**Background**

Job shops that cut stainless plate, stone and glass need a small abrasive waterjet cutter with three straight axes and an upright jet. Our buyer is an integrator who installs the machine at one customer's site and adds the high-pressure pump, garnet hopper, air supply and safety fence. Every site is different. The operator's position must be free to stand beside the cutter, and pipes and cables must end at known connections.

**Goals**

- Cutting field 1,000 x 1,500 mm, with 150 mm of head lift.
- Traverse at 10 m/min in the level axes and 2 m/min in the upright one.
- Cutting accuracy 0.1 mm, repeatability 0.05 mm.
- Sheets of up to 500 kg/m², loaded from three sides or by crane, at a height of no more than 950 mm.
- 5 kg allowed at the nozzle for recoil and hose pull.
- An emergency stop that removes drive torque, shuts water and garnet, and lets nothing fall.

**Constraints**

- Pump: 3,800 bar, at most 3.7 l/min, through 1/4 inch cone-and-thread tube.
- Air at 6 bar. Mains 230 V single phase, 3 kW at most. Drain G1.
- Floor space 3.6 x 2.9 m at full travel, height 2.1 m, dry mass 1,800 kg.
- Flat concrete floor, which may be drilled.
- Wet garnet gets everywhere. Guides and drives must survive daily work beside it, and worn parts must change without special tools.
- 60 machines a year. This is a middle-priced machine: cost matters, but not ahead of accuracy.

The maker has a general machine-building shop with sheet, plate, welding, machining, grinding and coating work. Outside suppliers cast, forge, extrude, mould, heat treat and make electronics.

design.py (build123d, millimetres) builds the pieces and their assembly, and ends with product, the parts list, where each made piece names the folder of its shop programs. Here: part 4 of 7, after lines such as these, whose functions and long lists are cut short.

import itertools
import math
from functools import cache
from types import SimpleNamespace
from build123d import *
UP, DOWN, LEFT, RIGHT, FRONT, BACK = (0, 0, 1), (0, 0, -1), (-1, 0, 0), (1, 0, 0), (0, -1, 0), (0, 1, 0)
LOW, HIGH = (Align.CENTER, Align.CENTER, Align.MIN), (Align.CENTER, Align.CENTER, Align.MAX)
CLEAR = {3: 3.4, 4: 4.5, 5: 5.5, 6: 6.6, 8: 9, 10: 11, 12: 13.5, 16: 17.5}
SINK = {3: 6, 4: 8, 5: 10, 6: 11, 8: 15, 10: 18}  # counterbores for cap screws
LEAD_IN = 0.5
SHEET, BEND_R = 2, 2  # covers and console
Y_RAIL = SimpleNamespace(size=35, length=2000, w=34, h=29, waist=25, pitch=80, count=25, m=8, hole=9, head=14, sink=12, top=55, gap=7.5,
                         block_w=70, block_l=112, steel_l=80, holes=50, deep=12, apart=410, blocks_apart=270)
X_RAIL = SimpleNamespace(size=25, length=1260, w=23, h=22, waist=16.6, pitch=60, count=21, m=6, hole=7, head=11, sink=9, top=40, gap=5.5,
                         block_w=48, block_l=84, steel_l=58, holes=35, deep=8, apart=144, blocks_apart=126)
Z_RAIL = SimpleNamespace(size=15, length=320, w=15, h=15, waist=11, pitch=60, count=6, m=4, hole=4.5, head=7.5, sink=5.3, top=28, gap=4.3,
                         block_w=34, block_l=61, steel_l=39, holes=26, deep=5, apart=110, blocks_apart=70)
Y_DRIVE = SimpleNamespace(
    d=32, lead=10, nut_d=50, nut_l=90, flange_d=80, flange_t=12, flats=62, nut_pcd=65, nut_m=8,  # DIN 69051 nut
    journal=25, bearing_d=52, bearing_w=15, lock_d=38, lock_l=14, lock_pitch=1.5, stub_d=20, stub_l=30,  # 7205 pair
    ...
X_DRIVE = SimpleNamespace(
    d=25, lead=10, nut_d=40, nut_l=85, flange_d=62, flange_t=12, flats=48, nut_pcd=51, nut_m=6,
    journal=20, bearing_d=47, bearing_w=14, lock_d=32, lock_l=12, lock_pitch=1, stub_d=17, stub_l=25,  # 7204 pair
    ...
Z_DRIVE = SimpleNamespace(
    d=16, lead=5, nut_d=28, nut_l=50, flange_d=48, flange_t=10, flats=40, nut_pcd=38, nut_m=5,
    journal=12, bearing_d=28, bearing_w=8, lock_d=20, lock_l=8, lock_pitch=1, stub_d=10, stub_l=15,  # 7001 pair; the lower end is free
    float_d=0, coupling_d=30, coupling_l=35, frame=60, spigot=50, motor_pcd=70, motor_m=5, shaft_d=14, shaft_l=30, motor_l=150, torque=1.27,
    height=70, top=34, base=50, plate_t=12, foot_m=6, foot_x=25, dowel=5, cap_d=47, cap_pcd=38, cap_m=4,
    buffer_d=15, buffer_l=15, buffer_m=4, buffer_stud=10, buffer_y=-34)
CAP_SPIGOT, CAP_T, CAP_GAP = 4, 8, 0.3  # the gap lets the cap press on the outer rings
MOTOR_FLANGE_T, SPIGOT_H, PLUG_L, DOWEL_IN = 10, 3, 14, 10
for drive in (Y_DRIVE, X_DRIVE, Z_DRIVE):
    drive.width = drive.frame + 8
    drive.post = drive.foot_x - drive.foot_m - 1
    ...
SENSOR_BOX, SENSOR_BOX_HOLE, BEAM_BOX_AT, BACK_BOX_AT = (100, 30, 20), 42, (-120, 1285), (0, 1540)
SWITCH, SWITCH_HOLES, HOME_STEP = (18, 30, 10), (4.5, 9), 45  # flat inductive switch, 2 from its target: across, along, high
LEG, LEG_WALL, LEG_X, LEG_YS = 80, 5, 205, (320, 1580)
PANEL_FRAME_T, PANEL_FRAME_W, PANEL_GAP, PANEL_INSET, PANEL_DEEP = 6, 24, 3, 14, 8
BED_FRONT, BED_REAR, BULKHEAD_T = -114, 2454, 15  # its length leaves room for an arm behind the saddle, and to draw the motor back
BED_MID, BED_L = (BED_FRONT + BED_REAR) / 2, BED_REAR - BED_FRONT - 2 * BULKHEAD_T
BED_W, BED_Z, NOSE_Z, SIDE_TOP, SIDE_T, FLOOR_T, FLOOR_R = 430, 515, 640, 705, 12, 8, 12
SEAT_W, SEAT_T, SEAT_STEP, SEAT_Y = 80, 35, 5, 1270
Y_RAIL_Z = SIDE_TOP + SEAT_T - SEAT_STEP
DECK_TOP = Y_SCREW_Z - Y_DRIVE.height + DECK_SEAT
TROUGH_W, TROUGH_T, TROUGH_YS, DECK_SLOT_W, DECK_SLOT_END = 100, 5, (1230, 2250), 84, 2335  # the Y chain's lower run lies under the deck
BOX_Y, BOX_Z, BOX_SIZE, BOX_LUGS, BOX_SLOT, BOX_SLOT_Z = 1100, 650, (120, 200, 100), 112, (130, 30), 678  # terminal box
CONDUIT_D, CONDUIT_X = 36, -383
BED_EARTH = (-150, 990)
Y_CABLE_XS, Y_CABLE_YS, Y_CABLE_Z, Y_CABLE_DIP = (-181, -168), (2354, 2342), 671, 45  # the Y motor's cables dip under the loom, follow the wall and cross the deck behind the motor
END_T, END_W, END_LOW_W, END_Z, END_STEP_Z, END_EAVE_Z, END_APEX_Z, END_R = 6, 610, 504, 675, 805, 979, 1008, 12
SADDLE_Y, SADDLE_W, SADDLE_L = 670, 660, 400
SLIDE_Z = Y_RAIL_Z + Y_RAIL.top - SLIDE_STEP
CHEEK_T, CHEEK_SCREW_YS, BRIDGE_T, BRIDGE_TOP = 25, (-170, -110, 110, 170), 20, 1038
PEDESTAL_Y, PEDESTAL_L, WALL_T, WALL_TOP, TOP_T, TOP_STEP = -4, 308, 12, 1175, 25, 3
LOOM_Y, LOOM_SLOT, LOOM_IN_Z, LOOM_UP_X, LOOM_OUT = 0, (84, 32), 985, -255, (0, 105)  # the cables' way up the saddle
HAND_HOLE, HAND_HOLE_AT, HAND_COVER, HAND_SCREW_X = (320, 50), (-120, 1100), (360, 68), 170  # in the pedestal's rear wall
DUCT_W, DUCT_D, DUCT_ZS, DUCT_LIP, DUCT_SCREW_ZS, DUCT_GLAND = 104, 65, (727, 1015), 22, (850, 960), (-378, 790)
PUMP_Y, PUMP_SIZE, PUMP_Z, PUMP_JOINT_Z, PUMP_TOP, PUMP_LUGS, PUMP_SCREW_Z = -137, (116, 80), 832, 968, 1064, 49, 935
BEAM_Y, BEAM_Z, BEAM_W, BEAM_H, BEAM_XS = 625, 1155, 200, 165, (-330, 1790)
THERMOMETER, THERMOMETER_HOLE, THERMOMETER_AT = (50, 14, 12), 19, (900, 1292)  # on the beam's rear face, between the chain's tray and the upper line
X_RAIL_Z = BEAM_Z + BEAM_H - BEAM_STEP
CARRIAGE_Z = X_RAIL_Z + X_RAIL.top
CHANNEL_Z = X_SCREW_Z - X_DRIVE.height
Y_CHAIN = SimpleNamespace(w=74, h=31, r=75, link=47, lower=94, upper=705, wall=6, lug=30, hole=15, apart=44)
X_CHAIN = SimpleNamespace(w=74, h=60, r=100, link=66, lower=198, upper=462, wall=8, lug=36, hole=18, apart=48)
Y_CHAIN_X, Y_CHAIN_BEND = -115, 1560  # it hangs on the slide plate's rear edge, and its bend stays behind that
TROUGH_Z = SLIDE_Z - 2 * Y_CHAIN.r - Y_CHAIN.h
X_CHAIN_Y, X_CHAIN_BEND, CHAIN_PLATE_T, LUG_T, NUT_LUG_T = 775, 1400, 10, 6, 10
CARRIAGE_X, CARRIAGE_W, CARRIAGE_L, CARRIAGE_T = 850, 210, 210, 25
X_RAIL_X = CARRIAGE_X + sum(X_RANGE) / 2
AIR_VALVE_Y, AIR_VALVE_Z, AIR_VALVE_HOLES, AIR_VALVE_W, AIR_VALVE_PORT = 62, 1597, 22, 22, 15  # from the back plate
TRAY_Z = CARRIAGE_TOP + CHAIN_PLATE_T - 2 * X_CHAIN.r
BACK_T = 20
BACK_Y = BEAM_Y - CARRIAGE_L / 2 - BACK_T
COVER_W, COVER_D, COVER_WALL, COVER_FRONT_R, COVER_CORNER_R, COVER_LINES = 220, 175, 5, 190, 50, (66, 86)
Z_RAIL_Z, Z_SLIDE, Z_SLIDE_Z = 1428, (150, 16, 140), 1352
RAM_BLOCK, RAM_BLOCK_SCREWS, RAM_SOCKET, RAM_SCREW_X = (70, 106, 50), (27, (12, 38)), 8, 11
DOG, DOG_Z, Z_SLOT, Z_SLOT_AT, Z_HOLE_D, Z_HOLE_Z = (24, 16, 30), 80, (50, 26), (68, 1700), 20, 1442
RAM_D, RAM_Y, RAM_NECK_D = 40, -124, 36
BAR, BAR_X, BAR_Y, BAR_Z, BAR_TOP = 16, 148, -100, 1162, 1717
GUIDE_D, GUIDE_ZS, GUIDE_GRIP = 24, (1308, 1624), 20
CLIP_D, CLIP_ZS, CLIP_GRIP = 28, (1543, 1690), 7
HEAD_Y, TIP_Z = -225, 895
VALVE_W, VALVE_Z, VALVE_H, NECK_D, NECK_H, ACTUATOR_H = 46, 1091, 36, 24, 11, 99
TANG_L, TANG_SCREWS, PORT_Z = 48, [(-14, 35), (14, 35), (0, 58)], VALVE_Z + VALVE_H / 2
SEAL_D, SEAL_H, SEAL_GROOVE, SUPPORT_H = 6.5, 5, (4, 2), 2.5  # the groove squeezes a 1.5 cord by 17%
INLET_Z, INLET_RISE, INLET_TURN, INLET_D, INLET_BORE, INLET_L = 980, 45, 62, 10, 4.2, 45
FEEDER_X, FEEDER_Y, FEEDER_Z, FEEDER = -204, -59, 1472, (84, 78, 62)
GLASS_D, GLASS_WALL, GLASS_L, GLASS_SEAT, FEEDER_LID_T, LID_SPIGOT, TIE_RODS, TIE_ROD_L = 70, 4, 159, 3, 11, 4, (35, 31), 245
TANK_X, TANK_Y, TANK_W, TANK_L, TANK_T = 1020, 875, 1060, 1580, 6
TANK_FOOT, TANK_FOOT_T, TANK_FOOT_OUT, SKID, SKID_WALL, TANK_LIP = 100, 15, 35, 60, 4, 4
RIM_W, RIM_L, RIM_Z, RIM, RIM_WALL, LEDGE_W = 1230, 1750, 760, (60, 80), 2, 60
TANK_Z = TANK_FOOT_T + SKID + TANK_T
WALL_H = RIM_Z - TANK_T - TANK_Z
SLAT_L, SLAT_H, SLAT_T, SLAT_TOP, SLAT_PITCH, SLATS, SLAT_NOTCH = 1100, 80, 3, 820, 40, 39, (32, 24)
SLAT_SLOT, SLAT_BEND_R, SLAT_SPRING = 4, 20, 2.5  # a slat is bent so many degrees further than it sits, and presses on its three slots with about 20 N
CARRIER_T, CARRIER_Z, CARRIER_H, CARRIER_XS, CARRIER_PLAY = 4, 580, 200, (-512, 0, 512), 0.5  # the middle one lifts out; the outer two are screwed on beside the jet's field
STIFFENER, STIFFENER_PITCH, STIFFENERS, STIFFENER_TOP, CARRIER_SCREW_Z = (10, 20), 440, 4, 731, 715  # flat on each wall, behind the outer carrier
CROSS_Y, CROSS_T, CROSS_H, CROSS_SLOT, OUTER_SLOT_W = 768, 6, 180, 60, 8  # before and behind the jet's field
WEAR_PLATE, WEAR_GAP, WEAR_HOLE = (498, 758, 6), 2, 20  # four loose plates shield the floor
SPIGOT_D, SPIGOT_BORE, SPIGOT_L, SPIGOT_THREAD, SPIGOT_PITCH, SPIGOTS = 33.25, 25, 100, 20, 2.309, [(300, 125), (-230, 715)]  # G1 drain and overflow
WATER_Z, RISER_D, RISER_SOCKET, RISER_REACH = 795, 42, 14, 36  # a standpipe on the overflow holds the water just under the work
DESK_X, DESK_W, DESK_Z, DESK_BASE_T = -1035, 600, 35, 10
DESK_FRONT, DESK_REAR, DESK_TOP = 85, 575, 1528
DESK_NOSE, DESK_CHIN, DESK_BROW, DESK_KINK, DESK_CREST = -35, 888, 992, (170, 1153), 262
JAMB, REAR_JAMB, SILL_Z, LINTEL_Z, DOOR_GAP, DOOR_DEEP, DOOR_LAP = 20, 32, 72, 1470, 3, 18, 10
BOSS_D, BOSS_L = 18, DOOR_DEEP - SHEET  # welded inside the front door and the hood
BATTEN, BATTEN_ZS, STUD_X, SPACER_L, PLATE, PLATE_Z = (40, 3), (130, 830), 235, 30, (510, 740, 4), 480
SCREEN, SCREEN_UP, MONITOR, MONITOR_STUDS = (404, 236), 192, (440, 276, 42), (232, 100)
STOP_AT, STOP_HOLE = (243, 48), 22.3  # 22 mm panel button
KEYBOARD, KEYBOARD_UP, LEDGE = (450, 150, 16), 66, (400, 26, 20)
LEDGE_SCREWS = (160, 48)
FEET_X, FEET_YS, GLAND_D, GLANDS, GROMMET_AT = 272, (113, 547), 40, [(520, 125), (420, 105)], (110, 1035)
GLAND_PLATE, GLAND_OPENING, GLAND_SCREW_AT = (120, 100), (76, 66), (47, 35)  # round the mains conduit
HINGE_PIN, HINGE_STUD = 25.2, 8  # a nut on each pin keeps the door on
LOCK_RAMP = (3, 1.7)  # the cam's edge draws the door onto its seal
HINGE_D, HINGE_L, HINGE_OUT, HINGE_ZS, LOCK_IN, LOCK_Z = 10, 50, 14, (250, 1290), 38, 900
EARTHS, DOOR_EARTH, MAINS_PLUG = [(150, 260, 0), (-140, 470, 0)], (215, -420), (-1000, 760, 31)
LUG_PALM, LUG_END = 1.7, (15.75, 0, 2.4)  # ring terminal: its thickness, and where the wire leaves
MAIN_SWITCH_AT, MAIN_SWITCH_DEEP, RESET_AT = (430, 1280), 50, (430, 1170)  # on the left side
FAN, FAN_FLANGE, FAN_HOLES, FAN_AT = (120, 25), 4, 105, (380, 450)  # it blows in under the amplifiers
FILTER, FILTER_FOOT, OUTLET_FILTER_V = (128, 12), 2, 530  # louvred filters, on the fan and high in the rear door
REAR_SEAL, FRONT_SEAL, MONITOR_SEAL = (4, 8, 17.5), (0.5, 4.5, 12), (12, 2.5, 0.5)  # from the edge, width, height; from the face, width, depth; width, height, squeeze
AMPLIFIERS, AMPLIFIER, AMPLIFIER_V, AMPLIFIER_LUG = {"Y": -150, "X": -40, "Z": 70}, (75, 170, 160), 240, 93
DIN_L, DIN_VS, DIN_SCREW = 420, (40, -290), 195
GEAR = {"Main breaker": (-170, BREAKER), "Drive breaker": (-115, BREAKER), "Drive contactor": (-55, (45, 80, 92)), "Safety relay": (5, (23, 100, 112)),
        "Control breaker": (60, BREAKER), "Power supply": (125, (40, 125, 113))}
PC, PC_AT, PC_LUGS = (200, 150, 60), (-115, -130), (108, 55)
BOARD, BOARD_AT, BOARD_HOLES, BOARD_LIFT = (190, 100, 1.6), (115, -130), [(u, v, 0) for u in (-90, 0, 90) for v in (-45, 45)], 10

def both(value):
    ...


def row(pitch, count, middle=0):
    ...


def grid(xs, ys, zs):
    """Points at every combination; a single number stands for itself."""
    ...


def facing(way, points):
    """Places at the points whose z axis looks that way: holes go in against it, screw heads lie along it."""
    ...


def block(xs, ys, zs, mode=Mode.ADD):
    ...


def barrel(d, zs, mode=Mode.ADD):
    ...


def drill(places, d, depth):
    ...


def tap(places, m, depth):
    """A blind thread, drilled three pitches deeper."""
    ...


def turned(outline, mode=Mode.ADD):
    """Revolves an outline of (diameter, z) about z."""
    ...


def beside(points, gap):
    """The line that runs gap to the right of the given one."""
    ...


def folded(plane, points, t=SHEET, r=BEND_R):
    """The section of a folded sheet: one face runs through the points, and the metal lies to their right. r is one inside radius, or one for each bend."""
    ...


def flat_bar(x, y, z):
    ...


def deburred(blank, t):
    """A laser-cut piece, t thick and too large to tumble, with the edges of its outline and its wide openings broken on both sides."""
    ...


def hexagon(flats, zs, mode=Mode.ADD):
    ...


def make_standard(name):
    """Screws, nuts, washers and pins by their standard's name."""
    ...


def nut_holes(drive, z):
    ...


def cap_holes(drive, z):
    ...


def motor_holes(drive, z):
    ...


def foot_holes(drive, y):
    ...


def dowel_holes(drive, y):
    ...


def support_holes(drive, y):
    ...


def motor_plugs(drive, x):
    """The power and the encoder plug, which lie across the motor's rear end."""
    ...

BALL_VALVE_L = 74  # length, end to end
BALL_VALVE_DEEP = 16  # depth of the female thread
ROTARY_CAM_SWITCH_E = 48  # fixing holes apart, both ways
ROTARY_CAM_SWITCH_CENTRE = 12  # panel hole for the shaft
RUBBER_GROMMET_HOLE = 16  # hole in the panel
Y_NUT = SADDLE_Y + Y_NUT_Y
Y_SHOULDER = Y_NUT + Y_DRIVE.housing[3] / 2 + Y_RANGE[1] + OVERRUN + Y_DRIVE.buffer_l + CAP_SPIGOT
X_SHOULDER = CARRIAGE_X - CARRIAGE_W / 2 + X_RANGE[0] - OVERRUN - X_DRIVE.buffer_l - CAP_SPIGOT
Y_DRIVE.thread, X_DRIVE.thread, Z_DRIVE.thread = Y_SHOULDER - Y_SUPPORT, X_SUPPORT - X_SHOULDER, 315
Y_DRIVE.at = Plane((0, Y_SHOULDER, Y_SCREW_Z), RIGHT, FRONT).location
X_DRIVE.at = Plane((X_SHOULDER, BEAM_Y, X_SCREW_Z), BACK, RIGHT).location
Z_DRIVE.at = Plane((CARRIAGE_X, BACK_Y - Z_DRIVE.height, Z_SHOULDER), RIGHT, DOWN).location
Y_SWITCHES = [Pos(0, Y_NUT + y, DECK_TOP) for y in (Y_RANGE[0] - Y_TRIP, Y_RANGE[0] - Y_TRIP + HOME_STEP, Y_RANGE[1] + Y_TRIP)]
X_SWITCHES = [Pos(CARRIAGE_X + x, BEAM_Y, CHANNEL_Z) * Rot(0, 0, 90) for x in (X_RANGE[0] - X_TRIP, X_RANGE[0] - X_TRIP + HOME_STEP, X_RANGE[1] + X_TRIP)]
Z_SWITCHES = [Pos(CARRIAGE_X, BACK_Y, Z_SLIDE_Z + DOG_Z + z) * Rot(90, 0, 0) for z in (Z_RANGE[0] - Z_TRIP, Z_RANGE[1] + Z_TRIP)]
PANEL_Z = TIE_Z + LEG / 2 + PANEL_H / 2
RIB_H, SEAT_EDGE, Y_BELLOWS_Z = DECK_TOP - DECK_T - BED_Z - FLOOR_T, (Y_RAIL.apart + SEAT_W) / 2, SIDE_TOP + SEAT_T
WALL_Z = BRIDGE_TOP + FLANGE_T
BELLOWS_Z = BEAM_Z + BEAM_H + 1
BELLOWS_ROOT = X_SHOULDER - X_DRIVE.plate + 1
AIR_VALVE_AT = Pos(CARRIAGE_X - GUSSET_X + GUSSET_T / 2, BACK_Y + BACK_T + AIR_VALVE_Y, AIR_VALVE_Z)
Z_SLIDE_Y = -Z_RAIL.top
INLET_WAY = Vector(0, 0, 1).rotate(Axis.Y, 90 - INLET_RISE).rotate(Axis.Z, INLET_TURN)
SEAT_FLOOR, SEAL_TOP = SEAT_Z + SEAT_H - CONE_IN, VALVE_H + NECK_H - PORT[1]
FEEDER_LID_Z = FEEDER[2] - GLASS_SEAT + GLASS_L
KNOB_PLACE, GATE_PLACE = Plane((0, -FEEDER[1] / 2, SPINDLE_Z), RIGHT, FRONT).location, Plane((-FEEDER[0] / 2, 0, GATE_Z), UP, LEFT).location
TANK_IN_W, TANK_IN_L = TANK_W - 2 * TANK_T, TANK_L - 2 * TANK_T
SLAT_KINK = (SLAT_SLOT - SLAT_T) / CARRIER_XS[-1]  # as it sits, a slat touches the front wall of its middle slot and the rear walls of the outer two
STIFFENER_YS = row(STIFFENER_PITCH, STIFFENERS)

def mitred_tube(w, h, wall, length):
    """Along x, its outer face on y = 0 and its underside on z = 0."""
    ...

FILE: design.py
def tank_floor_blank():
    return flat_bar(TANK_W + 2 * TANK_LIP, TANK_L + 2 * TANK_LIP, TANK_T)


def make_tank_floor():
    return deburred(tank_floor_blank(), TANK_T)


def tank_end(rear):
    with BuildPart() as wall:
        Box(TANK_W, TANK_T, WALL_H, align=LOW)
        if rear:
            drill(facing(BACK, [(x, TANK_T / 2, z - TANK_Z) for x, z in SPIGOTS]), SPIGOT_D + 0.35, TANK_T)
    return wall.part


def make_tank_front():
    return deburred(tank_end(rear=False), TANK_T)


def make_tank_rear():
    return deburred(tank_end(rear=True), TANK_T)


def make_tank_side():
    return flat_bar(TANK_T, TANK_IN_L, WALL_H)


def make_ledge_end():
    return flat_bar(TANK_IN_W + 2 * LEDGE_W, LEDGE_W, TANK_T)


def make_ledge_side():
    return flat_bar(LEDGE_W, TANK_IN_L, TANK_T)


def make_rim_end():
    return mitred_tube(*RIM, RIM_WALL, RIM_W)


def make_rim_side():
    return mitred_tube(*RIM, RIM_WALL, RIM_L)


def make_wall_stiffener():
    """An outer carrier is screwed to it, and holds it in place while it is tacked to the wall."""
    with BuildPart() as stiffener:
        Box(*STIFFENER, STIFFENER_TOP - TANK_Z, align=LOW)
        drill(facing(RIGHT, [(STIFFENER[0] / 2, 0, CARRIER_SCREW_Z - TANK_Z)]), 6, STIFFENER[0])
    return stiffener.part


def make_cross_beam():
    """The carriers drop into its slots, whose floor is z = 0. The outer slots are wide, as the stiffeners place those carriers."""
    with BuildPart() as beam:
        with BuildSketch(Plane.XZ):
            with Locations((0, CROSS_SLOT)):
                Rectangle(TANK_IN_W, CROSS_H, align=(Align.CENTER, Align.MAX))
            for x, width in zip(CARRIER_XS, (OUTER_SLOT_W, CARRIER_T + CARRIER_PLAY, OUTER_SLOT_W)):
                with Locations((x, 0)):
                    Rectangle(width, CROSS_H, align=(Align.CENTER, Align.MIN), mode=Mode.SUBTRACT)
        extrude(amount=CROSS_T / 2, both=True)
    return beam.part


def make_wear_plate():
    """A hook lifts it by the hole in its corner."""
    with BuildPart() as plate:
        Box(*WEAR_PLATE, align=LOW)
        fillet(plate.edges().filter_by(Axis.Z), 6)
        drill(facing(DOWN, [(WEAR_PLATE[0] / 2 - WEAR_HOLE, WEAR_PLATE[1] / 2 - WEAR_HOLE, 0)]), WEAR_HOLE, WEAR_PLATE[2])
    return plate.part


def make_slat_carrier():
    slot_z = SLAT_TOP - SLAT_H - CARRIER_Z
    with BuildPart() as carrier:
        with BuildSketch(Plane.YZ):
            Rectangle(TANK_IN_L - 2 * CARRIER_PLAY, CARRIER_H, align=(Align.CENTER, Align.MIN))
            with Locations((0, slot_z)), GridLocations(SLAT_PITCH, 1, SLATS, 1):
                Rectangle(SLAT_SLOT, CARRIER_H, align=(Align.CENTER, Align.MIN), mode=Mode.SUBTRACT)
        extrude(amount=CARRIER_T / 2, both=True)
        drill(facing(RIGHT, grid(CARRIER_T / 2, STIFFENER_YS, CARRIER_SCREW_Z - CARRIER_Z)), CLEAR[6], CARRIER_T)
    return carrier.part


def slat_blank():
    """A leaf spring with one shallow bend, so that it stands tight in its slots."""
    half, front = SLAT_L / 2, -SLAT_SLOT / 2
    with BuildPart() as slat:
        extrude(folded(Plane.XY, [(half, front + half * SLAT_KINK), (0, front), (-half, front + half * SLAT_KINK)], SLAT_T, SLAT_BEND_R), amount=SLAT_H, dir=UP)
        with BuildSketch(Plane.XZ):
            with GridLocations(SLAT_L, 1, 2, 1):
                RectangleRounded(2 * SLAT_NOTCH[0], 2 * SLAT_NOTCH[1], 4)
        extrude(amount=SLAT_SLOT, both=True, mode=Mode.SUBTRACT)
    return slat.part


def make_slat():
    return deburred(slat_blank(), SLAT_T)


def make_spigot():
    with BuildPart() as spigot:
        turned([(SPIGOT_BORE, 0), (SPIGOT_D, 0), (SPIGOT_D, SPIGOT_L - 1.5), (SPIGOT_D - 3, SPIGOT_L), (SPIGOT_BORE, SPIGOT_L)])
    return spigot.part


def make_standpipe():
    """Elbow, nipple and open tee, drawn as one; its socket looks toward -y from the origin."""
    rise = WATER_Z + SPIGOT_BORE / 2 - SPIGOTS[1][1]
    with BuildPart() as pipe:
        for d, mode in ((RISER_D, Mode.ADD), (SPIGOT_BORE, Mode.SUBTRACT)):
            with Locations((0, RISER_REACH, 0)):
                barrel(d + 2, (-d / 2 - 1, rise + RISER_D / 2 + 1), mode)
            with Locations(*facing(BACK, [(0, 0, 0), (0, RISER_REACH, rise)])):
                Cylinder(d / 2, RISER_REACH, align=LOW, mode=mode)
        drill(facing(FRONT, [(0, 0, 0)]), SPIGOT_D, RISER_SOCKET)
    return pipe.part


# ---------------------------------------------------------------- Console

HOOD_LINE = [(DESK_FRONT + DOOR_DEEP, DESK_CHIN), (DESK_NOSE, DESK_CHIN), (DESK_NOSE, DESK_BROW), DESK_KINK, (DESK_CREST, DESK_TOP), (DESK_REAR, DESK_TOP), (DESK_REAR, LINTEL_Z)]
DESK_IN = DESK_W - 2 * SHEET
FRONT_DOOR = (DESK_W - 2 * JAMB - 2 * DOOR_GAP, DESK_CHIN - SILL_Z - 2 * DOOR_GAP)
REAR_DOOR = (DESK_W - 2 * REAR_JAMB + 2 * DOOR_LAP, LINTEL_Z - SILL_Z + 2 * DOOR_LAP)
REAR_DOOR_Z = (LINTEL_Z + SILL_Z) / 2
MONITOR_FACE = MONITOR_SEAL[2] - MONITOR_SEAL[1]
LOCK_U, LOCK_GRIP = LOCK_IN - REAR_DOOR[0] / 2, DOOR_DEEP + SHEET + 0.2


def slope(start, end):
    """The place of a sloping face of the hood: x across, y up the slope from start, z out of it."""
    return Plane((0, *start), RIGHT, (0, start[1] - end[1], end[0] - start[0])).location


SHELF, SCREEN_FACE = slope(HOOD_LINE[2], HOOD_LINE[3]), slope(HOOD_LINE[3], HOOD_LINE[4])
LEDGE_HOLES = grid(both(LEDGE_SCREWS[0]), LEDGE_SCREWS[1], 0)
FILTER_SCREWS = grid(both(FAN_HOLES / 2), both(FAN_HOLES / 2), 0)
FAN_PLACE, OUTLET_PLACE = Plane((-DESK_W / 2, *FAN_AT), FRONT, LEFT).location, Pos(0, OUTLET_FILTER_V, 0)
GLAND_PLACE, GLAND_SCREWS = Plane((DESK_W / 2, *GLANDS[1]), BACK, RIGHT).location, grid(both(GLAND_SCREW_AT[0]), both(GLAND_SCREW_AT[1]), 0)
MAIN_SWITCH_SCREWS = grid(both(ROTARY_CAM_SWITCH_E / 2), both(ROTARY_CAM_SWITCH_E / 2), 0)
MAIN_SWITCH_PLACE, RESET_PLACE = (Plane((-DESK_W / 2, *p), FRONT, LEFT).location for p in (MAIN_SWITCH_AT, RESET_AT))
AMPLIFIER_SCREWS = grid(list(AMPLIFIERS.values()), row(2 * AMPLIFIER_LUG, 2, AMPLIFIER_V), 0)
DIN_SCREWS = grid(both(DIN_SCREW), DIN_VS, 0)
PC_SCREWS = grid(row(2 * PC_LUGS[0], 2, PC_AT[0]), row(2 * PC_LUGS[1], 2, PC_AT[1]), 0)
BOARD_POSTS = [(BOARD_AT[0] + u, BOARD_AT[1] + v, 0) for u, v, _ in BOARD_HOLES]
PLATE_SCREWS = grid(both(STUD_X), [z - PLATE_Z for z in BATTEN_ZS], 0)


def grille(place):
    """Slots and screw holes under a filter."""
    with BuildSketch(Plane(place)) as slots:
        for v in row(11, 9):
            with Locations((0, v)):
                SlotOverall(round(2 * math.sqrt(55 ** 2 - v ** 2)), 6)
    extrude(slots.sketch, amount=-SHEET, mode=Mode.SUBTRACT)
    drill([place * Pos(*p) for p in FILTER_SCREWS], CLEAR[4], SHEET)


def console_side():
    """The right side, with a jamb folded in at the front and at the rear."""
    x, zone, relief = DESK_W / 2, BEND_R + SHEET, 3
    front, rear = DESK_FRONT + zone, DESK_REAR - zone
    outline = [(front, DESK_Z), (rear, DESK_Z), (rear, LINTEL_Z - relief), (rear - relief, LINTEL_Z - relief), (rear - relief, LINTEL_Z), *HOOD_LINE[:0:-1],
               (front + relief, DESK_CHIN), (front + relief, DESK_CHIN - relief), (front, DESK_CHIN - relief)]
    with BuildPart() as side:
        with BuildSketch(Plane.YZ.offset(x)) as web:
            Polygon(*outline, align=None)
            fillet([web.vertices().sort_by_distance((*p, 0))[0] for p in HOOD_LINE[1:-1]], zone)
        extrude(amount=-SHEET)
        base = Plane.XY.offset(DESK_Z)
        extrude(folded(base, [(x, front + 10), (x, DESK_FRONT), (x - JAMB, DESK_FRONT)]), amount=DESK_CHIN - relief - DESK_Z, dir=UP)
        extrude(folded(base, [(x - REAR_JAMB, DESK_REAR), (x, DESK_REAR), (x, rear - 10)]), amount=LINTEL_Z - relief - DESK_Z, dir=UP)
    return side.part


def console_right_blank():
    with BuildPart() as side:
        add(console_side())
        drill(facing(RIGHT, [(DESK_W / 2, *GLANDS[0])]), GLAND_D + 0.5, SHEET)
        with BuildSketch(Plane(GLAND_PLACE)):
            RectangleRounded(*GLAND_OPENING, 20)
        extrude(amount=-SHEET, mode=Mode.SUBTRACT)
        drill([GLAND_PLACE * Pos(*p) for p in GLAND_SCREWS], CLEAR[4], SHEET)
        drill(facing(RIGHT, [(DESK_W / 2, *GROMMET_AT)]), RUBBER_GROMMET_HOLE, SHEET)
    return side.part


def make_console_right():
    return deburred(console_right_blank(), SHEET)


def make_gland_plate():
    """It goes on with a bead of sealant."""
    with BuildPart() as plate:
        with BuildSketch():
            RectangleRounded(*GLAND_PLATE, 20)
        extrude(amount=SHEET)
        Hole(GLAND_D / 2 + 0.25)
        drill(facing(DOWN, GLAND_SCREWS), CLEAR[4], SHEET)
    return plate.part


def console_left_blank():
    with BuildPart() as side:
        add(mirror(console_side(), Plane.YZ, mode=Mode.PRIVATE))
        drill([MAIN_SWITCH_PLACE * Pos(*p) for p in MAIN_SWITCH_SCREWS], CLEAR[4], SHEET)
        drill([MAIN_SWITCH_PLACE], ROTARY_CAM_SWITCH_CENTRE, SHEET)
        drill([RESET_PLACE], STOP_HOLE, SHEET)
        with Locations(RESET_PLACE * Pos(0, STOP_HOLE / 2, 0)):  # notch for the button's key
            Box(3.2, 3.6, SHEET, align=HIGH, mode=Mode.SUBTRACT)
        grille(FAN_PLACE)
    return side.part


def make_console_left():
    return deburred(console_left_blank(), SHEET)


def console_hood_blank():
    with BuildPart() as hood:
        extrude(folded(Plane.YZ, HOOD_LINE), amount=DESK_IN / 2, both=True)
        with Locations(SCREEN_FACE * Pos(0, SCREEN_UP, 0)):
            Box(*SCREEN, SHEET, align=HIGH, mode=Mode.SUBTRACT)
        drill([SCREEN_FACE * Pos(*STOP_AT, 0)], STOP_HOLE, SHEET)
        drill([SHELF * Pos(*p) for p in LEDGE_HOLES], CLEAR[4], SHEET)
    return hood.part


def make_console_hood():
    return deburred(console_hood_blank(), SHEET)


def make_console_base():
    with BuildPart() as base:
        block(both(DESK_IN / 2), (DESK_FRONT + SHEET, DESK_REAR - SHEET), (0, DESK_BASE_T))
        chamfer(base.edges().filter_by(Axis.Z), 5)
        drill(facing(DOWN, grid(both(FEET_X), FEET_YS, 0)), 10, DESK_BASE_T)
        drill(facing(DOWN, EARTHS), 5, DESK_BASE_T)
    return base.part


def front_sill_blank():
    return flat_bar(DESK_W - 2 * JAMB, SHEET, SILL_Z - DESK_Z)


def make_front_sill():
    return deburred(front_sill_blank(), SHEET)


def rear_sill_blank():
    return flat_bar(DESK_W - 2 * REAR_JAMB, SHEET, SILL_Z - DESK_Z)


def make_rear_sill():
    return deburred(rear_sill_blank(), SHEET)


def tray(w, h):
    """A door's face on z = 0, with its four edges folded toward -z."""
    zone = BEND_R + SHEET + 1
    with BuildPart() as door:
        for plane, across, along in ((Plane.XZ, w, h), (Plane.YZ, h, w)):
            extrude(folded(plane, [(-across / 2, -DOOR_DEEP), (-across / 2, 0), (across / 2, 0), (across / 2, -DOOR_DEEP)]), amount=along / 2 - zone, both=True)
    return door.part


def make_front_door():
    """Screwed on from inside; the gear is reached through the rear door."""
    return tray(*FRONT_DOOR)


def make_rear_door():
    with BuildPart() as door:
        add(tray(*REAR_DOOR))
        with BuildSketch():
            with Locations((LOCK_U, LOCK_Z - REAR_DOOR_Z)):  # cam lock, 19 mm with two flats
                Circle(9.6)
                Rectangle(20, 16.2, mode=Mode.INTERSECT)
        extrude(amount=-SHEET, mode=Mode.SUBTRACT)
        grille(OUTLET_PLACE)
    return door.part


def make_batten():
    with BuildPart() as batten:
        block(both(DESK_IN / 2), (0, BATTEN[1]), both(BATTEN[0] / 2))
        drill(facing(FRONT, grid(both(STUD_X), 0, 0)), CLEAR[6], BATTEN[1])
    return batten.part


def make_mounting_plate():
    with BuildPart() as plate:
        Box(*PLATE, align=HIGH)
        fillet(plate.edges().filter_by(Axis.Z), 6)
        drill(facing(UP, PLATE_SCREWS), CLEAR[6], PLATE[2])
        drill(facing(UP, AMPLIFIER_SCREWS + DIN_SCREWS + PC_SCREWS), 4, PLATE[2])
        drill(facing(UP, BOARD_POSTS), 3, PLATE[2])
    return plate.part


def keyboard_ledge_blank():
    length, foot, high = LEDGE
    with BuildPart() as ledge:
        extrude(folded(Plane.YZ, [(KEYBOARD_UP, high), (KEYBOARD_UP, 0), (KEYBOARD_UP - foot, 0)]), amount=length / 2, both=True)
        drill(facing(DOWN, LEDGE_HOLES), CLEAR[4], SHEET)
    return ledge.part


def make_keyboard_ledge():
    return deburred(keyboard_ledge_blank(), SHEET)


def make_keyboard():
    width, depth, height = KEYBOARD
    with BuildPart() as keyboard:
        Box(width, depth, height, align=LOW)
        fillet(keyboard.edges().filter_by(Axis.Z), 10)
        with BuildSketch(Plane.XY.offset(height)):
            for x, y, across, rows in ((-72, -2, 15, 4), (-72, 54, 15, 1), (110, 26, 3, 2), (110, -49, 3, 1), (181, -11, 4, 5)):
                with Locations((x, y)), GridLocations(19, 19, across, rows):
                    Rectangle(15, 15)
            with Locations((-82, -50)):
                Rectangle(130, 15)
            with Locations((-186, -50), (32, -50)), GridLocations(21, 1, 3, 1):
                Rectangle(17, 15)
        extrude(amount=5)
    return keyboard.part


def make_monitor():
    """An open-frame case, whose gasket presses on the hood's inside at z = 0."""
    with BuildPart() as monitor:
        block(both(MONITOR[0] / 2), both(MONITOR[1] / 2), (-MONITOR[2], MONITOR_FACE))
        with GridLocations(1, 2 * MONITOR_STUDS[1], 1, 2):
            with Locations((0, 0, -BOSS_L)):
                Box(2 * MONITOR_STUDS[0] + 20, 24, 2, align=HIGH)
        drill(facing(UP, grid(both(MONITOR_STUDS[0]), both(MONITOR_STUDS[1]), -BOSS_L)), 7, 2)
        Box(SCREEN[0] - 12, SCREEN[1] - 12, 3 - MONITOR_FACE, align=HIGH, mode=Mode.SUBTRACT)
    return monitor.part


def make_monitor_panel():
    with BuildPart() as panel:
        block(both(SCREEN[0] / 2 - 7.5), both(SCREEN[1] / 2 - 7.5), (MONITOR_FACE - 3, MONITOR_FACE - 1))
    return panel.part


def make_weld_boss():
    with BuildPart() as boss:
        barrel(BOSS_D, (0, BOSS_L))
        chamfer(boss.edges().sort_by(Axis.Z)[-1], LEAD_IN)
        tap(facing(UP, [(0, 0, BOSS_L)]), 5, 9.5)
    return boss.part


def make_spacer(flats, m, length, stud, deep):
    with BuildPart() as spacer:
        hexagon(flats, (0, length))
        barrel(m, (length - deep, length), Mode.SUBTRACT)
        barrel(m, (-stud, 0))
    return spacer.part


def make_panel_nut(flats, d, height):
    with BuildPart() as nut:
        hexagon(flats, (-SHEET - height, -SHEET))
        Hole(d / 2)
    return nut.part


def make_conduit_gland():
    with BuildPart() as gland:
        hexagon(46, (0, 8))
        barrel(CONDUIT_D + 8, (8, 16))
        barrel(GLAND_D, (-12, 0))
        Hole(CONDUIT_D / 2 + 0.25)
    return gland.part


def make_levelling_foot():
    with BuildPart() as foot:
        turned([(0, 0), (40, 0), (40, 4), (20, 9), (10, 9), (10, 54), (0, 54)])
        hexagon(17, (8, 14))
    return foot.part


def make_hinge_half(door):
    """A weld-on hinge with a flag on each half; z = 0 is the joint between them."""
    zs = (0.2, HINGE_L / 2) if door else (-HINGE_L / 2, 0)
    with BuildPart() as half:
        barrel(HINGE_D, zs)
        if door:
            block((0, HINGE_OUT), both(4.5), zs)
            barrel(6.1, zs, Mode.SUBTRACT)
        else:
            block(both(4.5), (-HINGE_D / 2 - 1, 0), zs)
            barrel(6, (0, HINGE_PIN))
            barrel(5, (HINGE_PIN, HINGE_PIN + HINGE_STUD))
    return half.part


def make_lock_barrel():
    with BuildPart() as lock:
        barrel(19, (-DOOR_DEEP - SHEET, 0))
        block(both(10), both(8), (-30, 0), Mode.INTERSECT)
        barrel(23, (0, 2.5))
        Hole(6.55)
    return lock.part


def make_lock_plug():
    with BuildPart() as plug:
        barrel(13, (-LOCK_GRIP, 2.6))
        barrel(15, (2.6, 3.4))
        block(both(4), both(4), (-LOCK_GRIP - 1.8, -LOCK_GRIP))
        block(both(1), both(4), (-8, 4), Mode.SUBTRACT)
        drill(facing(DOWN, [(0, 0, -LOCK_GRIP - 2)]), 4, 9)
    return plug.part


def make_lock_cam():
    with BuildPart() as cam:
        with BuildSketch(Plane.XY.offset(-LOCK_GRIP)):
            SlotCenterPoint((-13.5, 0), (0, 0), 16)
        extrude(amount=-2)
        face = cam.faces().sort_by(Axis.Z)[-1]
        chamfer(face.edges(), *LOCK_RAMP, reference=face)
        block(both(4.05), both(4.05), (-LOCK_GRIP - 2, -LOCK_GRIP), Mode.SUBTRACT)
    return cam.part


def make_fan():
    side, depth = FAN
    with BuildPart() as fan:
        Box(side, side, depth, align=LOW)
        fillet(fan.edges().filter_by(Axis.Z), 7)
        with BuildSketch(Plane.XY.offset(FAN_FLANGE)):
            Rectangle(side, side)
            Circle(side / 2 - 0.5, mode=Mode.SUBTRACT)
        extrude(amount=depth - 2 * FAN_FLANGE, mode=Mode.SUBTRACT)
        barrel(side - 4, (3, depth), Mode.SUBTRACT)
        with BuildSketch():
            Circle(side / 2 - 2)
            Rectangle(side, 6, mode=Mode.SUBTRACT)
            Rectangle(6, side, mode=Mode.SUBTRACT)
        extrude(amount=3, mode=Mode.SUBTRACT)
        barrel(42, (0, depth - 2))
        with PolarLocations(0, 7), Locations(Pos(37, 0, 14) * Rot(35, 0, 0)):
            Box(36, 24, 1.2)
        drill(facing(DOWN, grid(both(FAN_HOLES / 2), both(FAN_HOLES / 2), 0)), 4.3, depth)
    return fan.part


def make_filter():
    """A frame with louvres that shed water, and a pocket for a mat behind them."""
    side, depth = FILTER
    with BuildPart() as frame:
        Box(side, side, depth, align=LOW)
        fillet(frame.edges().filter_by(Axis.Z), 6)
        Box(FAN_HOLES - 12, FAN_HOLES + 6, depth / 2, align=LOW, mode=Mode.SUBTRACT)
        with Locations(*[Pos(0, v, 0.75 * depth) * Rot(40, 0, 0) for v in row(11, 9)]):
            Box(FAN_HOLES - 12, 5, depth + 2, mode=Mode.SUBTRACT)
        drill(facing(UP, lifted(FILTER_SCREWS, depth)), CLEAR[4], depth)
        drill(facing(UP, lifted(FILTER_SCREWS, depth)), SINK[4] + 1, depth - FILTER_FOOT)
    return frame.part


def make_amplifier():
    width, height, depth = AMPLIFIER
    with BuildPart() as amplifier:
        Box(width, height, depth, align=LOW)
        Box(width, 2 * AMPLIFIER_LUG + 14, 3, align=LOW)
        drill(facing(DOWN, grid(0, both(AMPLIFIER_LUG), 0)), CLEAR[4], 3)
        with Locations((width / 2, 0, 10)), GridLocations(1, 12, 1, 13):  # cooling fins
            Box(30, 7, depth / 2, align=LOW, mode=Mode.SUBTRACT)
        with Locations((0, 0, depth)), GridLocations(36, 60, 2, 2):  # mains, motor, encoder and command plugs
            Box(16, 44, 12, align=LOW)
    return amplifier.part


def make_din_rail():
    """Top-hat rail 35 x 7.5, EN 60715."""
    line = [(-17.5, 7.5), (-12.5, 7.5), (-12.5, 1), (12.5, 1), (12.5, 7.5), (17.5, 7.5)]
    with BuildPart() as rail:
        with BuildSketch(Plane.YZ):
            Polygon(*beside(line, 1), *line[::-1], align=None)
        extrude(amount=DIN_L / 2, both=True)
        drill(facing(DOWN, grid(both(DIN_SCREW), 0, 0)), CLEAR[4], 1)
    return rail.part


def make_gear(size):
    """Switchgear that clips on the top-hat rail."""
    width, height, depth = size
    with BuildPart() as gear:
        block(both(width / 2), both(height / 2), (4, depth - 18))
        block(both(width / 2), both(22), (4, depth))
        block(both(width), both(17.5), (6.5, 7.5), Mode.SUBTRACT)
        block(both(width), both(16.9), (0, 7.5), Mode.SUBTRACT)
    return gear.part


def make_computer():
    with BuildPart() as computer:
        Box(*PC, align=LOW)
        Box(2 * PC_LUGS[0] + 14, PC[1], 2, align=LOW)
        drill(facing(DOWN, grid(both(PC_LUGS[0]), both(PC_LUGS[1]), 0)), CLEAR[4], 2)
        with Locations((0, 0, PC[2])), GridLocations(12, 1, 15, 1):
            Box(6, PC[1], 10, align=HIGH, mode=Mode.SUBTRACT)
    return computer.part


def make_io_board():
    with BuildPart() as board:
        Box(*BOARD, align=LOW)
        drill(facing(DOWN, BOARD_HOLES), 3.2, BOARD[2])
    return board.part

def make_mains_plug():
    with BuildPart() as plug:
        turned([(0, 0), (40, 0), (44, 30), (62, 45), (62, 100), (57, 100), (57, 140), (50, 140), (50, 105), (0, 105)])
        with PolarLocations(15, 3):
            Cylinder(3.5, 135, align=LOW)
    return plug.part


# ---------------------------------------------------------------- Places

PLACES, FASTENERS = {}, {}
HALF_TURN, QUARTER_TURN = Rot(0, 0, 180), Rot(0, 0, 90)


def at(xs, ys, zs, turn=Rot(0, 0, 0)):
    return [Pos(*p) * turn for p in grid(xs, ys, zs)]


def on(pieces_at, way, points):
    """Places at the points of one placed piece or of several."""
    return [a * p for a in (pieces_at if isinstance(pieces_at, list) else [pieces_at]) for p in facing(way, points)]


def lying(x_way, z_way, points):
    return [Plane(p, x_way, z_way).location for p in points]


def opposite(middle, place):
    """A place, and its twin half a turn round the middle."""
    return [middle * place, middle * HALF_TURN * place]


def along(piece_at, *zs):
    return [piece_at * Pos(0, 0, z) for z in zs]


def lifted(points, z):
    return [(x, y, z) for x, y, _ in points]


def copies(name, piece, places):
    """Notes where each copy lies, for the lists in product."""
    PLACES[name] = places if isinstance(places, list) else [places]
    return [place * piece for place in PLACES[name]]


def fasteners(name, standard, places):
    """Screws in tapped holes go in with medium-strength threadlocker, all but the earth screws."""
    FASTENERS[name] = {"bought": standard, **({"finish": "stainless steel"} if standard.startswith("ISO7380") else {})}
    return copies(name, make_standard(standard), places)


def drive_places(drive, nut_at):
    """Where the parts of a screw drive lie; nut_at is the seat of the nut's flange."""
    far, seat = drive.at * Pos(0, 0, drive.thread), drive.base - drive.height
    return SimpleNamespace(
        nut=nut_at, nut_screws=on(nut_at, UP, nut_holes(drive, drive.flange_t)),
        bearings=along(drive.at, -drive.bearing_w, -2 * drive.bearing_w), lock=along(drive.at, -2 * drive.bearing_w),
        cap_screws=on(drive.at, UP, cap_holes(drive, CAP_SPIGOT + CAP_GAP + CAP_T)), coupling=along(drive.at, -drive.journal_l - 2),
        motor=drive.at * Pos(0, 0, -drive.motor), motor_screws=on(drive.at, DOWN, motor_holes(drive, -drive.motor - MOTOR_FLANGE_T)),
        buffer=on(drive.at, UP, [(0, drive.buffer_y, CAP_SPIGOT)]), dowels=on(drive.at, BACK, dowel_holes(drive, -drive.height - DOWEL_IN)),
        foot_screws=on(drive.at, BACK, foot_holes(drive, seat)) + (on(far, BACK, support_holes(drive, seat)) if drive.float_d else []),
        far=far, far_buffer=on(far, DOWN, [(0, drive.buffer_y, 0)]), circlip=along(far, drive.float_w) if drive.float_d else [])


BED_AT, SADDLE_AT, BRIDGE_AT = Pos(0, BED_MID, END_Z), Pos(0, SADDLE_Y, 0), Pos(0, SADDLE_Y, BRIDGE_TOP)
LEG_MID, PEDESTAL_AT = Pos(0, sum(LEG_YS) / 2, 0), Pos(0, SADDLE_Y + PEDESTAL_Y, 0)
PANELS_AT = opposite(LEG_MID, Plane((0, (LEG_YS[0] - LEG_YS[1] - LEG) / 2 + PANEL_DEEP, PANEL_Z), RIGHT, FRONT).location)
SEATS_AT = opposite(Pos(0, SEAT_Y, SIDE_TOP), Pos(Y_RAIL.apart / 2, 0, 0) * QUARTER_TURN)
ENDS_AT, FACES_AT = opposite(BED_AT, Pos(0, BED_FRONT - BED_MID, 0)), opposite(BRIDGE_AT, Pos(0, -SADDLE_L / 2, 0))
BOX_AT, PUMP_AT = Pos(-BED_W / 2, BOX_Y, BOX_Z), Pos(-SADDLE_W / 2, SADDLE_Y + PUMP_Y, PUMP_JOINT_Z)
CARRIAGE_AT, Z_UNIT = Pos(CARRIAGE_X, BEAM_Y, CARRIAGE_Z), Pos(CARRIAGE_X, BACK_Y, 0)
Z_SLIDE_AT, RAM_AT, HEAD_AT = Z_UNIT * Pos(0, Z_SLIDE_Y, Z_SLIDE_Z), Z_UNIT * Pos(0, RAM_Y, 0), Z_UNIT * Pos(0, HEAD_Y, 0)
FEEDER_AT, TANK_AT, DESK_AT = Z_UNIT * Pos(FEEDER_X, FEEDER_Y, FEEDER_Z), Pos(TANK_X, TANK_Y, 0), Pos(DESK_X, 0, 0)
Y_HOUSING_AT, X_HOUSING_AT = Y_DRIVE.at * Pos(0, 0, Y_SHOULDER - Y_NUT), X_DRIVE.at * Pos(0, 0, CARRIAGE_X - X_SHOULDER)
Y_PARTS = drive_places(Y_DRIVE, Y_HOUSING_AT * Pos(0, 0, Y_DRIVE.housing[3] / 2))
X_PARTS = drive_places(X_DRIVE, X_HOUSING_AT * Pos(0, 0, X_DRIVE.housing[3] / 2))
Z_PARTS = drive_places(Z_DRIVE, Z_UNIT * Pos(0, -Z_DRIVE.height, Z_SLIDE_Z + RAM_BLOCK[2]))
Y_RAILS_AT = at(both(Y_RAIL.apart / 2), SEAT_Y, Y_RAIL_Z, QUARTER_TURN)
X_RAILS_AT = at(X_RAIL_X, row(X_RAIL.apart, 2, BEAM_Y), X_RAIL_Z)
Z_RAILS_AT = lying(UP, FRONT, grid(row(Z_RAIL.apart, 2, CARRIAGE_X), BACK_Y, Z_RAIL_Z))
BEAM_BOX = Plane((BEAM_BOX_AT[0], BEAM_Y + BEAM_W / 2, BEAM_BOX_AT[1]), LEFT, BACK).location
THERMOMETER_PLACE = Plane((THERMOMETER_AT[0], BEAM_Y + BEAM_W / 2, THERMOMETER_AT[1]), LEFT, BACK).location
BACK_BOX = Z_UNIT * Plane((BACK_BOX_AT[0], BACK_T, BACK_BOX_AT[1]), LEFT, BACK).location
BELLOWS_AT = opposite(Pos(CARRIAGE_X, BEAM_Y, BELLOWS_Z), Pos(CARRIAGE_W / 2, 0, 0))
LEFT_BELLOWS_L, RIGHT_BELLOWS_L = CARRIAGE_X - CARRIAGE_W / 2 - BELLOWS_ROOT, BEAM_XS[1] - CARRIAGE_X - CARRIAGE_W / 2
Y_BELLOWS_AT = opposite(Pos(0, SADDLE_Y, Y_BELLOWS_Z), Pos(0, SADDLE_L / 2, 0) * QUARTER_TURN)
REAR_BELLOWS_L, FRONT_BELLOWS_L = ((BED_L - SADDLE_L) / 2 + side * (BED_MID - SADDLE_Y) for side in (1, -1))
GUARDS_AT = Pos(0, BED_MID, SIDE_TOP)
REAR_WALL_AT = PEDESTAL_AT * Pos(0, (PEDESTAL_L - WALL_T) / 2, WALL_Z)
HAND_COVER_AT = PEDESTAL_AT * Plane((HAND_HOLE_AT[0], PEDESTAL_L / 2, HAND_HOLE_AT[1]), LEFT, BACK).location
GUIDES_AT = [Z_UNIT * p for p in lying(UP, RIGHT, grid(COVER_W / 2, BAR_Y, GUIDE_ZS))]
CLIPS_AT = [Z_UNIT * p for p in lying(DOWN, RIGHT, grid(BAR_X + BAR / 2, BAR_Y, CLIP_ZS))]
PORT_AT, INLET_AT = on(HEAD_AT, RIGHT, [(VALVE_W / 2, 0, PORT_Z)])[0], on(HEAD_AT, INLET_WAY, [(0, 0, INLET_Z)])[0]
KNOB_AT, GATE_AT = FEEDER_AT * KNOB_PLACE, FEEDER_AT * GATE_PLACE
FEEDER_TOP = FEEDER_LID_Z + FEEDER_LID_T
SEAL_AT = HEAD_AT * Pos(0, 0, VALVE_Z + SEAL_TOP - SUPPORT_H - SEAL_H / 2)
SPIGOTS_AT = [TANK_AT * p for p in lying(LEFT, BACK, [(x, TANK_IN_L / 2, z) for x, z in SPIGOTS])]
DRAIN_AT = Plane((SPIGOTS_AT[0] * Pos(0, 0, SPIGOT_L + 2 - BALL_VALVE_DEEP + BALL_VALVE_L / 2)).position, BACK, UP).location
STANDPIPE_AT = Pos((SPIGOTS_AT[1] * Pos(0, 0, SPIGOT_L - RISER_SOCKET)).position)
WEAR_X, WEAR_Y = ((size + WEAR_GAP) / 2 for size in WEAR_PLATE[:2])
WEAR_PLATES_AT = opposite(TANK_AT, Pos(WEAR_X, WEAR_Y, TANK_Z)) + opposite(TANK_AT, Pos(-WEAR_X, WEAR_Y, TANK_Z + WEAR_PLATE[2]) * Rot(0, 180, 0))
FITTING_AT = HEAD_AT * Pos(0, 0, VALVE_Z + VALVE_H + ACTUATOR_H)
BATTEN_Y = DESK_FRONT + DOOR_DEEP
PLATE_AT = DESK_AT * Plane((0, BATTEN_Y + BATTEN[1] + SPACER_L + PLATE[2], PLATE_Z), LEFT, BACK).location
MONITOR_AT, STOP_PLACE = DESK_AT * SCREEN_FACE * Pos(0, SCREEN_UP, -SHEET), DESK_AT * SCREEN_FACE * Pos(*STOP_AT, 0)
KEYBOARD_AT = DESK_AT * SHELF * Pos(0, KEYBOARD_UP + KEYBOARD[1] / 2, 0)
REAR_DOOR_AT = DESK_AT * Plane((0, DESK_REAR + DOOR_DEEP, REAR_DOOR_Z), LEFT, BACK).location
LOCK_AT = REAR_DOOR_AT * Pos(LOCK_U, LOCK_Z - REAR_DOOR_Z, 0)
HINGES_AT = at(DESK_X - REAR_DOOR[0] / 2 - HINGE_OUT, DESK_REAR + HINGE_D / 2 + 1, HINGE_ZS)
GLAND_PLATE_AT = DESK_AT * GLAND_PLACE
GLANDS_AT = on(DESK_AT, RIGHT, [(DESK_W / 2, *GLANDS[0]), (DESK_W / 2 + SHEET, *GLANDS[1])])
EARTHS_AT = [DESK_AT * Pos(x, y, DESK_Z + DESK_BASE_T) * HALF_TURN for x, y, _ in EARTHS]
DOOR_BOSS_AT, BED_LUG_AT = REAR_DOOR_AT * Plane((*DOOR_EARTH, -SHEET), FRONT, DOWN).location, Pos(*BED_EARTH, DECK_TOP) * QUARTER_TURN
DOOR_LUG_AT, PLUG_AT = DOOR_BOSS_AT * Pos(0, 0, BOSS_L), Plane(MAINS_PLUG, UP, LEFT).location
MAIN_SWITCH, RESET_BUTTON = DESK_AT * MAIN_SWITCH_PLACE, DESK_AT * RESET_PLACE
FRONT_DOOR_AT = Plane((DESK_X, DESK_FRONT, (SILL_Z + DESK_CHIN) / 2), RIGHT, FRONT).location
FAN_FILTER_AT, OUTLET_FILTER_AT = DESK_AT * FAN_PLACE, REAR_DOOR_AT * OUTLET_PLACE


def gear_at(name):
    return PLATE_AT * Pos(GEAR[name][0], DIN_VS[0], 0)


# ---------------------------------------------------------------- Cables

# Lanes of the loom that runs through the Y chain and up the saddle: place across it, diameter
LANES = {"Oil pump": (-35, 4), "X encoder": (-25, 7), "X motor": (-15, 9), "Z motor": (-5, 9), "Z encoder": (5, 7), "Signals": (15, 8), "Air": (25, 6)}
BLACK_CABLE, POWER_CABLE, SIGNAL_CABLE, AIR_TUBE = "black rubber", "orange plastic", "dark grey plastic", "#1b9bb0 plastic"
EARTH_WIRE = "#b9c22e plastic"
PUMP_LANE = SADDLE_Y + LOOM_Y + LANES["Oil pump"][0]
WIRE_WAYS, WIRE_RISER = (128, -39, -233), 225  # between the rows on the mounting plate, and beside them
CARD_WAY = -31  # the motion card's thick cable runs above the middle way, where it has room to bend


def listed(vector):
    return [round(v, 3) + 0 for v in vector]


def point(piece_at, *p):
    return tuple(listed((piece_at * Pos(*p)).position))


def way_of(place):
    return listed(Plane(place).z_dir)


def run(body, corners, radius):
    """Points and directions along a line with rounded corners."""
    line = [Vector(*c) for c in corners]
    ways = [(b - a).normalized() for a, b in zip(line, line[1:])]
    points = [(line[0], ways[0])]
    for corner, a, b in zip(line[1:], ways, ways[1:]):
        lead = radius * math.tan(math.radians(a.get_angle(b)) / 2)
        points += [(corner - a * lead, a), (corner + b * lead, b)]
    points.append((line[-1], ways[-1]))
    return [[body, listed(p), listed(w)] for k, (p, w) in enumerate(points) if k == 0 or (p - points[k - 1][0]).length > 1]


def cable(d, finish, *parts, radius=0):
    """Each part is a body and the corners that the cable takes on it."""
    return {"d": d, "finish": finish, "through": [p for body, corners, *r in parts for p in run(body, corners, (r or [radius or 3.2 * d])[0])]}


def hose(d, finish, *points):
    return {"d": d, "finish": finish, "through": [[body, list(p), listed(Vector(*w).normalized())] for body, p, w in points]}


def up_the_saddle(lane):
    y, out = SADDLE_Y + LOOM_Y + lane, SADDLE_Y + LOOM_OUT[1] + lane
    duct, hall = -SADDLE_W / 2 - DUCT_D / 2, WALL_Z + 32
    return [(duct, y, LOOM_IN_Z), (LOOM_UP_X, y, LOOM_IN_Z), (LOOM_UP_X, y, hall), (LOOM_UP_X + 50, y, hall), (LOOM_OUT[0] - 50, out, hall), (LOOM_OUT[0], out, hall)]


def through_y_chain(name, *on):
    """From the terminal box, round the Y chain, up the saddle and out of the pedestal."""
    lane = LANES[name][0]
    x, slot, y, low, high, under = Y_CHAIN_X - lane, BOX_Y + 25 + lane, SADDLE_Y + LOOM_Y + lane, TROUGH_Z + 18, SLIDE_Z - 18, SLIDE_Z - 11
    r, head, foot = (high - low) / 2, *[Y_CHAIN_BEND - run - Y_CHAIN.lug for run in (Y_CHAIN.upper, Y_CHAIN.lower)]
    return [("base", [(-BED_W / 2, slot, BOX_SLOT_Z), (x, slot, BOX_SLOT_Z), (x, TROUGH_YS[0], BOX_SLOT_Z), (x, foot - 40, low), (x, foot, low)]),
            ("saddle", [(x, Y_CHAIN_BEND, low), (x, Y_CHAIN_BEND + r, low), (x, Y_CHAIN_BEND + r, high), (x, Y_CHAIN_BEND, high)], r),
            ("saddle", [(x, head + 40, high), (x, head, high), (x, y, under), (-SADDLE_W / 2 - DUCT_D / 2, y, under), *up_the_saddle(lane), *on])]


def into_tray(name):
    y, z = X_CHAIN_Y + LANES[name][0], TRAY_Z + X_CHAIN.h / 2
    return [(LOOM_OUT[0], y, z), (X_CHAIN_BEND - X_CHAIN.lower - X_CHAIN.lug, y, z)]


def through_x_chain(name, x, z, *on):
    """Round the X chain, and up behind the Z unit at x to the height z."""
    y, low, r = X_CHAIN_Y + LANES[name][0], TRAY_Z + X_CHAIN.h / 2, X_CHAIN.r
    return [("carriage", [(X_CHAIN_BEND, y, low), (X_CHAIN_BEND + r, y, low), (X_CHAIN_BEND + r, y, low + 2 * r), (X_CHAIN_BEND, y, low + 2 * r)], r),
            ("carriage", [(X_CHAIN_BEND - X_CHAIN.upper + 10, y, low + 2 * r), (CARRIAGE_X + x, y, low + 2 * r), (CARRIAGE_X + x, y, z), *on])]


def motor_cables():
    y_plugs, x_plugs, z_plugs = ([point(parts.motor, *p) for p in motor_plugs(drive, PLUG_L)] for parts, drive in ((Y_PARTS, Y_DRIVE), (X_PARTS, X_DRIVE), (Z_PARTS, Z_DRIVE)))
    cables, floor = [], DECK_TOP + 5.5
    for (x, y, z), d, finish, slot, wall, rear, side in zip(y_plugs, (10, 7), (POWER_CABLE, SIGNAL_CABLE), (BOX_Y - 20, BOX_Y - 32), Y_CABLE_XS, Y_CABLE_YS, (115, 100)):
        corners = [(-BED_W / 2, slot, Y_CABLE_Z), (wall, slot, Y_CABLE_Z), (wall, slot + Y_CABLE_DIP, floor), (wall, rear, floor), (side, rear, floor), (side, y, floor), (side, y, z), (x, y, z)]
        cables.append(cable(d, finish, ("base", corners)))
    for (x, y, z), name, finish in zip(x_plugs, ("X motor", "X encoder"), (POWER_CABLE, SIGNAL_CABLE)):
        lane, d = LANES[name]
        cables.append(cable(d, finish, *through_y_chain(name, (LOOM_OUT[0], X_CHAIN_Y + lane, z), (x, X_CHAIN_Y + lane, z), (x, y, z))))
    for (x, y, z), name, finish, across, high in zip(z_plugs, ("Z motor", "Z encoder"), (POWER_CABLE, SIGNAL_CABLE), (-6, 5), (10, -2)):
        slot, level = Z_SLOT_AT[0] + across, Z_SLOT_AT[1] + high
        ends = [(CARRIAGE_X + slot, y, level), (CARRIAGE_X + slot, y, z), (x, y, z)]
        cables.append(cable(LANES[name][1], finish, *through_y_chain(name, *into_tray(name)), *through_x_chain(name, slot, level, *ends)))
    return cables


def sensor_cables():
    cables, side, floor = [], SWITCH[0] / 2, DECK_TOP + 4
    for switch, slot, x in zip(Y_SWITCHES, (BOX_Y - 50, BOX_Y - 43, BOX_Y - 10), (-78, -70, 75)):
        y = switch.position.Y - 5
        cables.append(cable(4, BLACK_CABLE, ("base", [(-BED_W / 2, slot, BOX_SLOT_Z), (-170, slot, BOX_SLOT_Z), (-110, slot, floor), (x, slot, floor), (x, y, floor), (math.copysign(side, x), y, floor)])))
    (box_x, box_z), box_y, wall = BEAM_BOX_AT, BEAM_Y + BEAM_W / 2 + SENSOR_BOX[2] / 2, BEAM_Y + X_DRIVE.width / 2 + 2
    top, bottom = box_z + SENSOR_BOX[1] / 2, box_z - SENSOR_BOX[1] / 2
    for k, switch in enumerate(X_SWITCHES):
        x, z, up, over = switch.position.X + 5, CHANNEL_Z + 5 + 5 * k, box_x + 22 * (k - 1), BEAM_Z + BEAM_H + 15
        cables.append(cable(3.5, BLACK_CABLE, ("saddle", [(x, BEAM_Y + side, CHANNEL_Z + 5), (x, wall, CHANNEL_Z + 5), (x - 30, wall, z), (up, wall, z), (up, wall, over), (up, box_y, over), (up, box_y, top)])))
    heat, low = point(THERMOMETER_PLACE, THERMOMETER[0] / 2, 0, SENSOR_BOX[2] / 2), bottom - 30  # its cable passes under the housing's end
    cables.append(cable(3.5, BLACK_CABLE, ("saddle", [heat, (heat[0] - 15, *heat[1:]), (heat[0] - 15, box_y, low), (box_x + 40, box_y, low), (box_x + 40, box_y, bottom)])))
    lane, under = X_CHAIN_Y + LANES["Signals"][0], WALL_TOP + 25
    cables.append(cable(8, SIGNAL_CABLE, *through_y_chain("Signals", (LOOM_OUT[0], lane, under), (box_x, box_y, under), (box_x, box_y, bottom))))
    tray, box = into_tray("Signals"), point(BACK_BOX, -20, 0, SENSOR_BOX[2])
    cables.append(cable(8, SIGNAL_CABLE, ("saddle", [(box_x + SENSOR_BOX[0] / 2, box_y, box_z), (60, box_y, box_z), (260, *tray[0][1:]), tray[1]]),
                        *through_x_chain("Signals", box[0] - CARRIAGE_X, box[2], box)))
    pump, gland, duct = point(PUMP_AT, DUCT_GLAND[0] + SADDLE_W / 2, PUMP_SIZE[1] / 2 - 3, 30), DUCT_GLAND, SADDLE_Y + LOOM_Y - DUCT_W / 2
    cables.append(cable(4, BLACK_CABLE, ("saddle", [pump, (gland[0], duct - 22, pump[2]), (gland[0], duct - 22, gland[1]), (gland[0], PUMP_LANE, gland[1]), *up_the_saddle(LANES["Oil pump"][0]),
                                                    (LOOM_OUT[0], PUMP_LANE + LOOM_OUT[1], under + 20), (box_x + 25, box_y, under + 20), (box_x + 25, box_y, bottom)])))
    for switch, way, behind in zip(Z_SWITCHES, (1, -1), (17, 11.5)):
        level, y = Z_HOLE_Z - 5 * way, -SWITCH[2] / 2
        corners = [(0, y, switch.position.Z + way * SWITCH[1] / 2), (0, y, level), (0, BACK_T + behind, level), (0, BACK_T + behind, BACK_BOX_AT[1] - SENSOR_BOX[1] / 2)]
        cables.append(cable(3.5, BLACK_CABLE, ("carriage", [point(Z_UNIT, *p) for p in corners])))
    level, box, end = BACK_BOX_AT[1] - AIR_VALVE_Z, point(BACK_BOX, 22, 0, SENSOR_BOX[2]), point(BACK_BOX, SENSOR_BOX[0] / 2, 0, SENSOR_BOX[2] / 2)
    water, garnet = point(AIR_VALVE_AT, AIR_VALVE_W / 2, -14, level), point(AIR_VALVE_AT, 2 * AIR_VALVE_W - 1, 0, level)
    lug, slot = point(BED_LUG_AT, *LUG_END), BOX_Y - 57
    return cables + [cable(4, BLACK_CABLE, ("carriage", [water, (water[0], *end[1:]), end])), cable(4, BLACK_CABLE, ("carriage", [garnet, (box[0], *garnet[1:]), box])),
                     cable(4, EARTH_WIRE, ("base", [(-BED_W / 2, slot, BOX_SLOT_Z), (lug[0] - 12, slot, BOX_SLOT_Z), (lug[0], slot - 14, lug[2] + 1), lug]))]
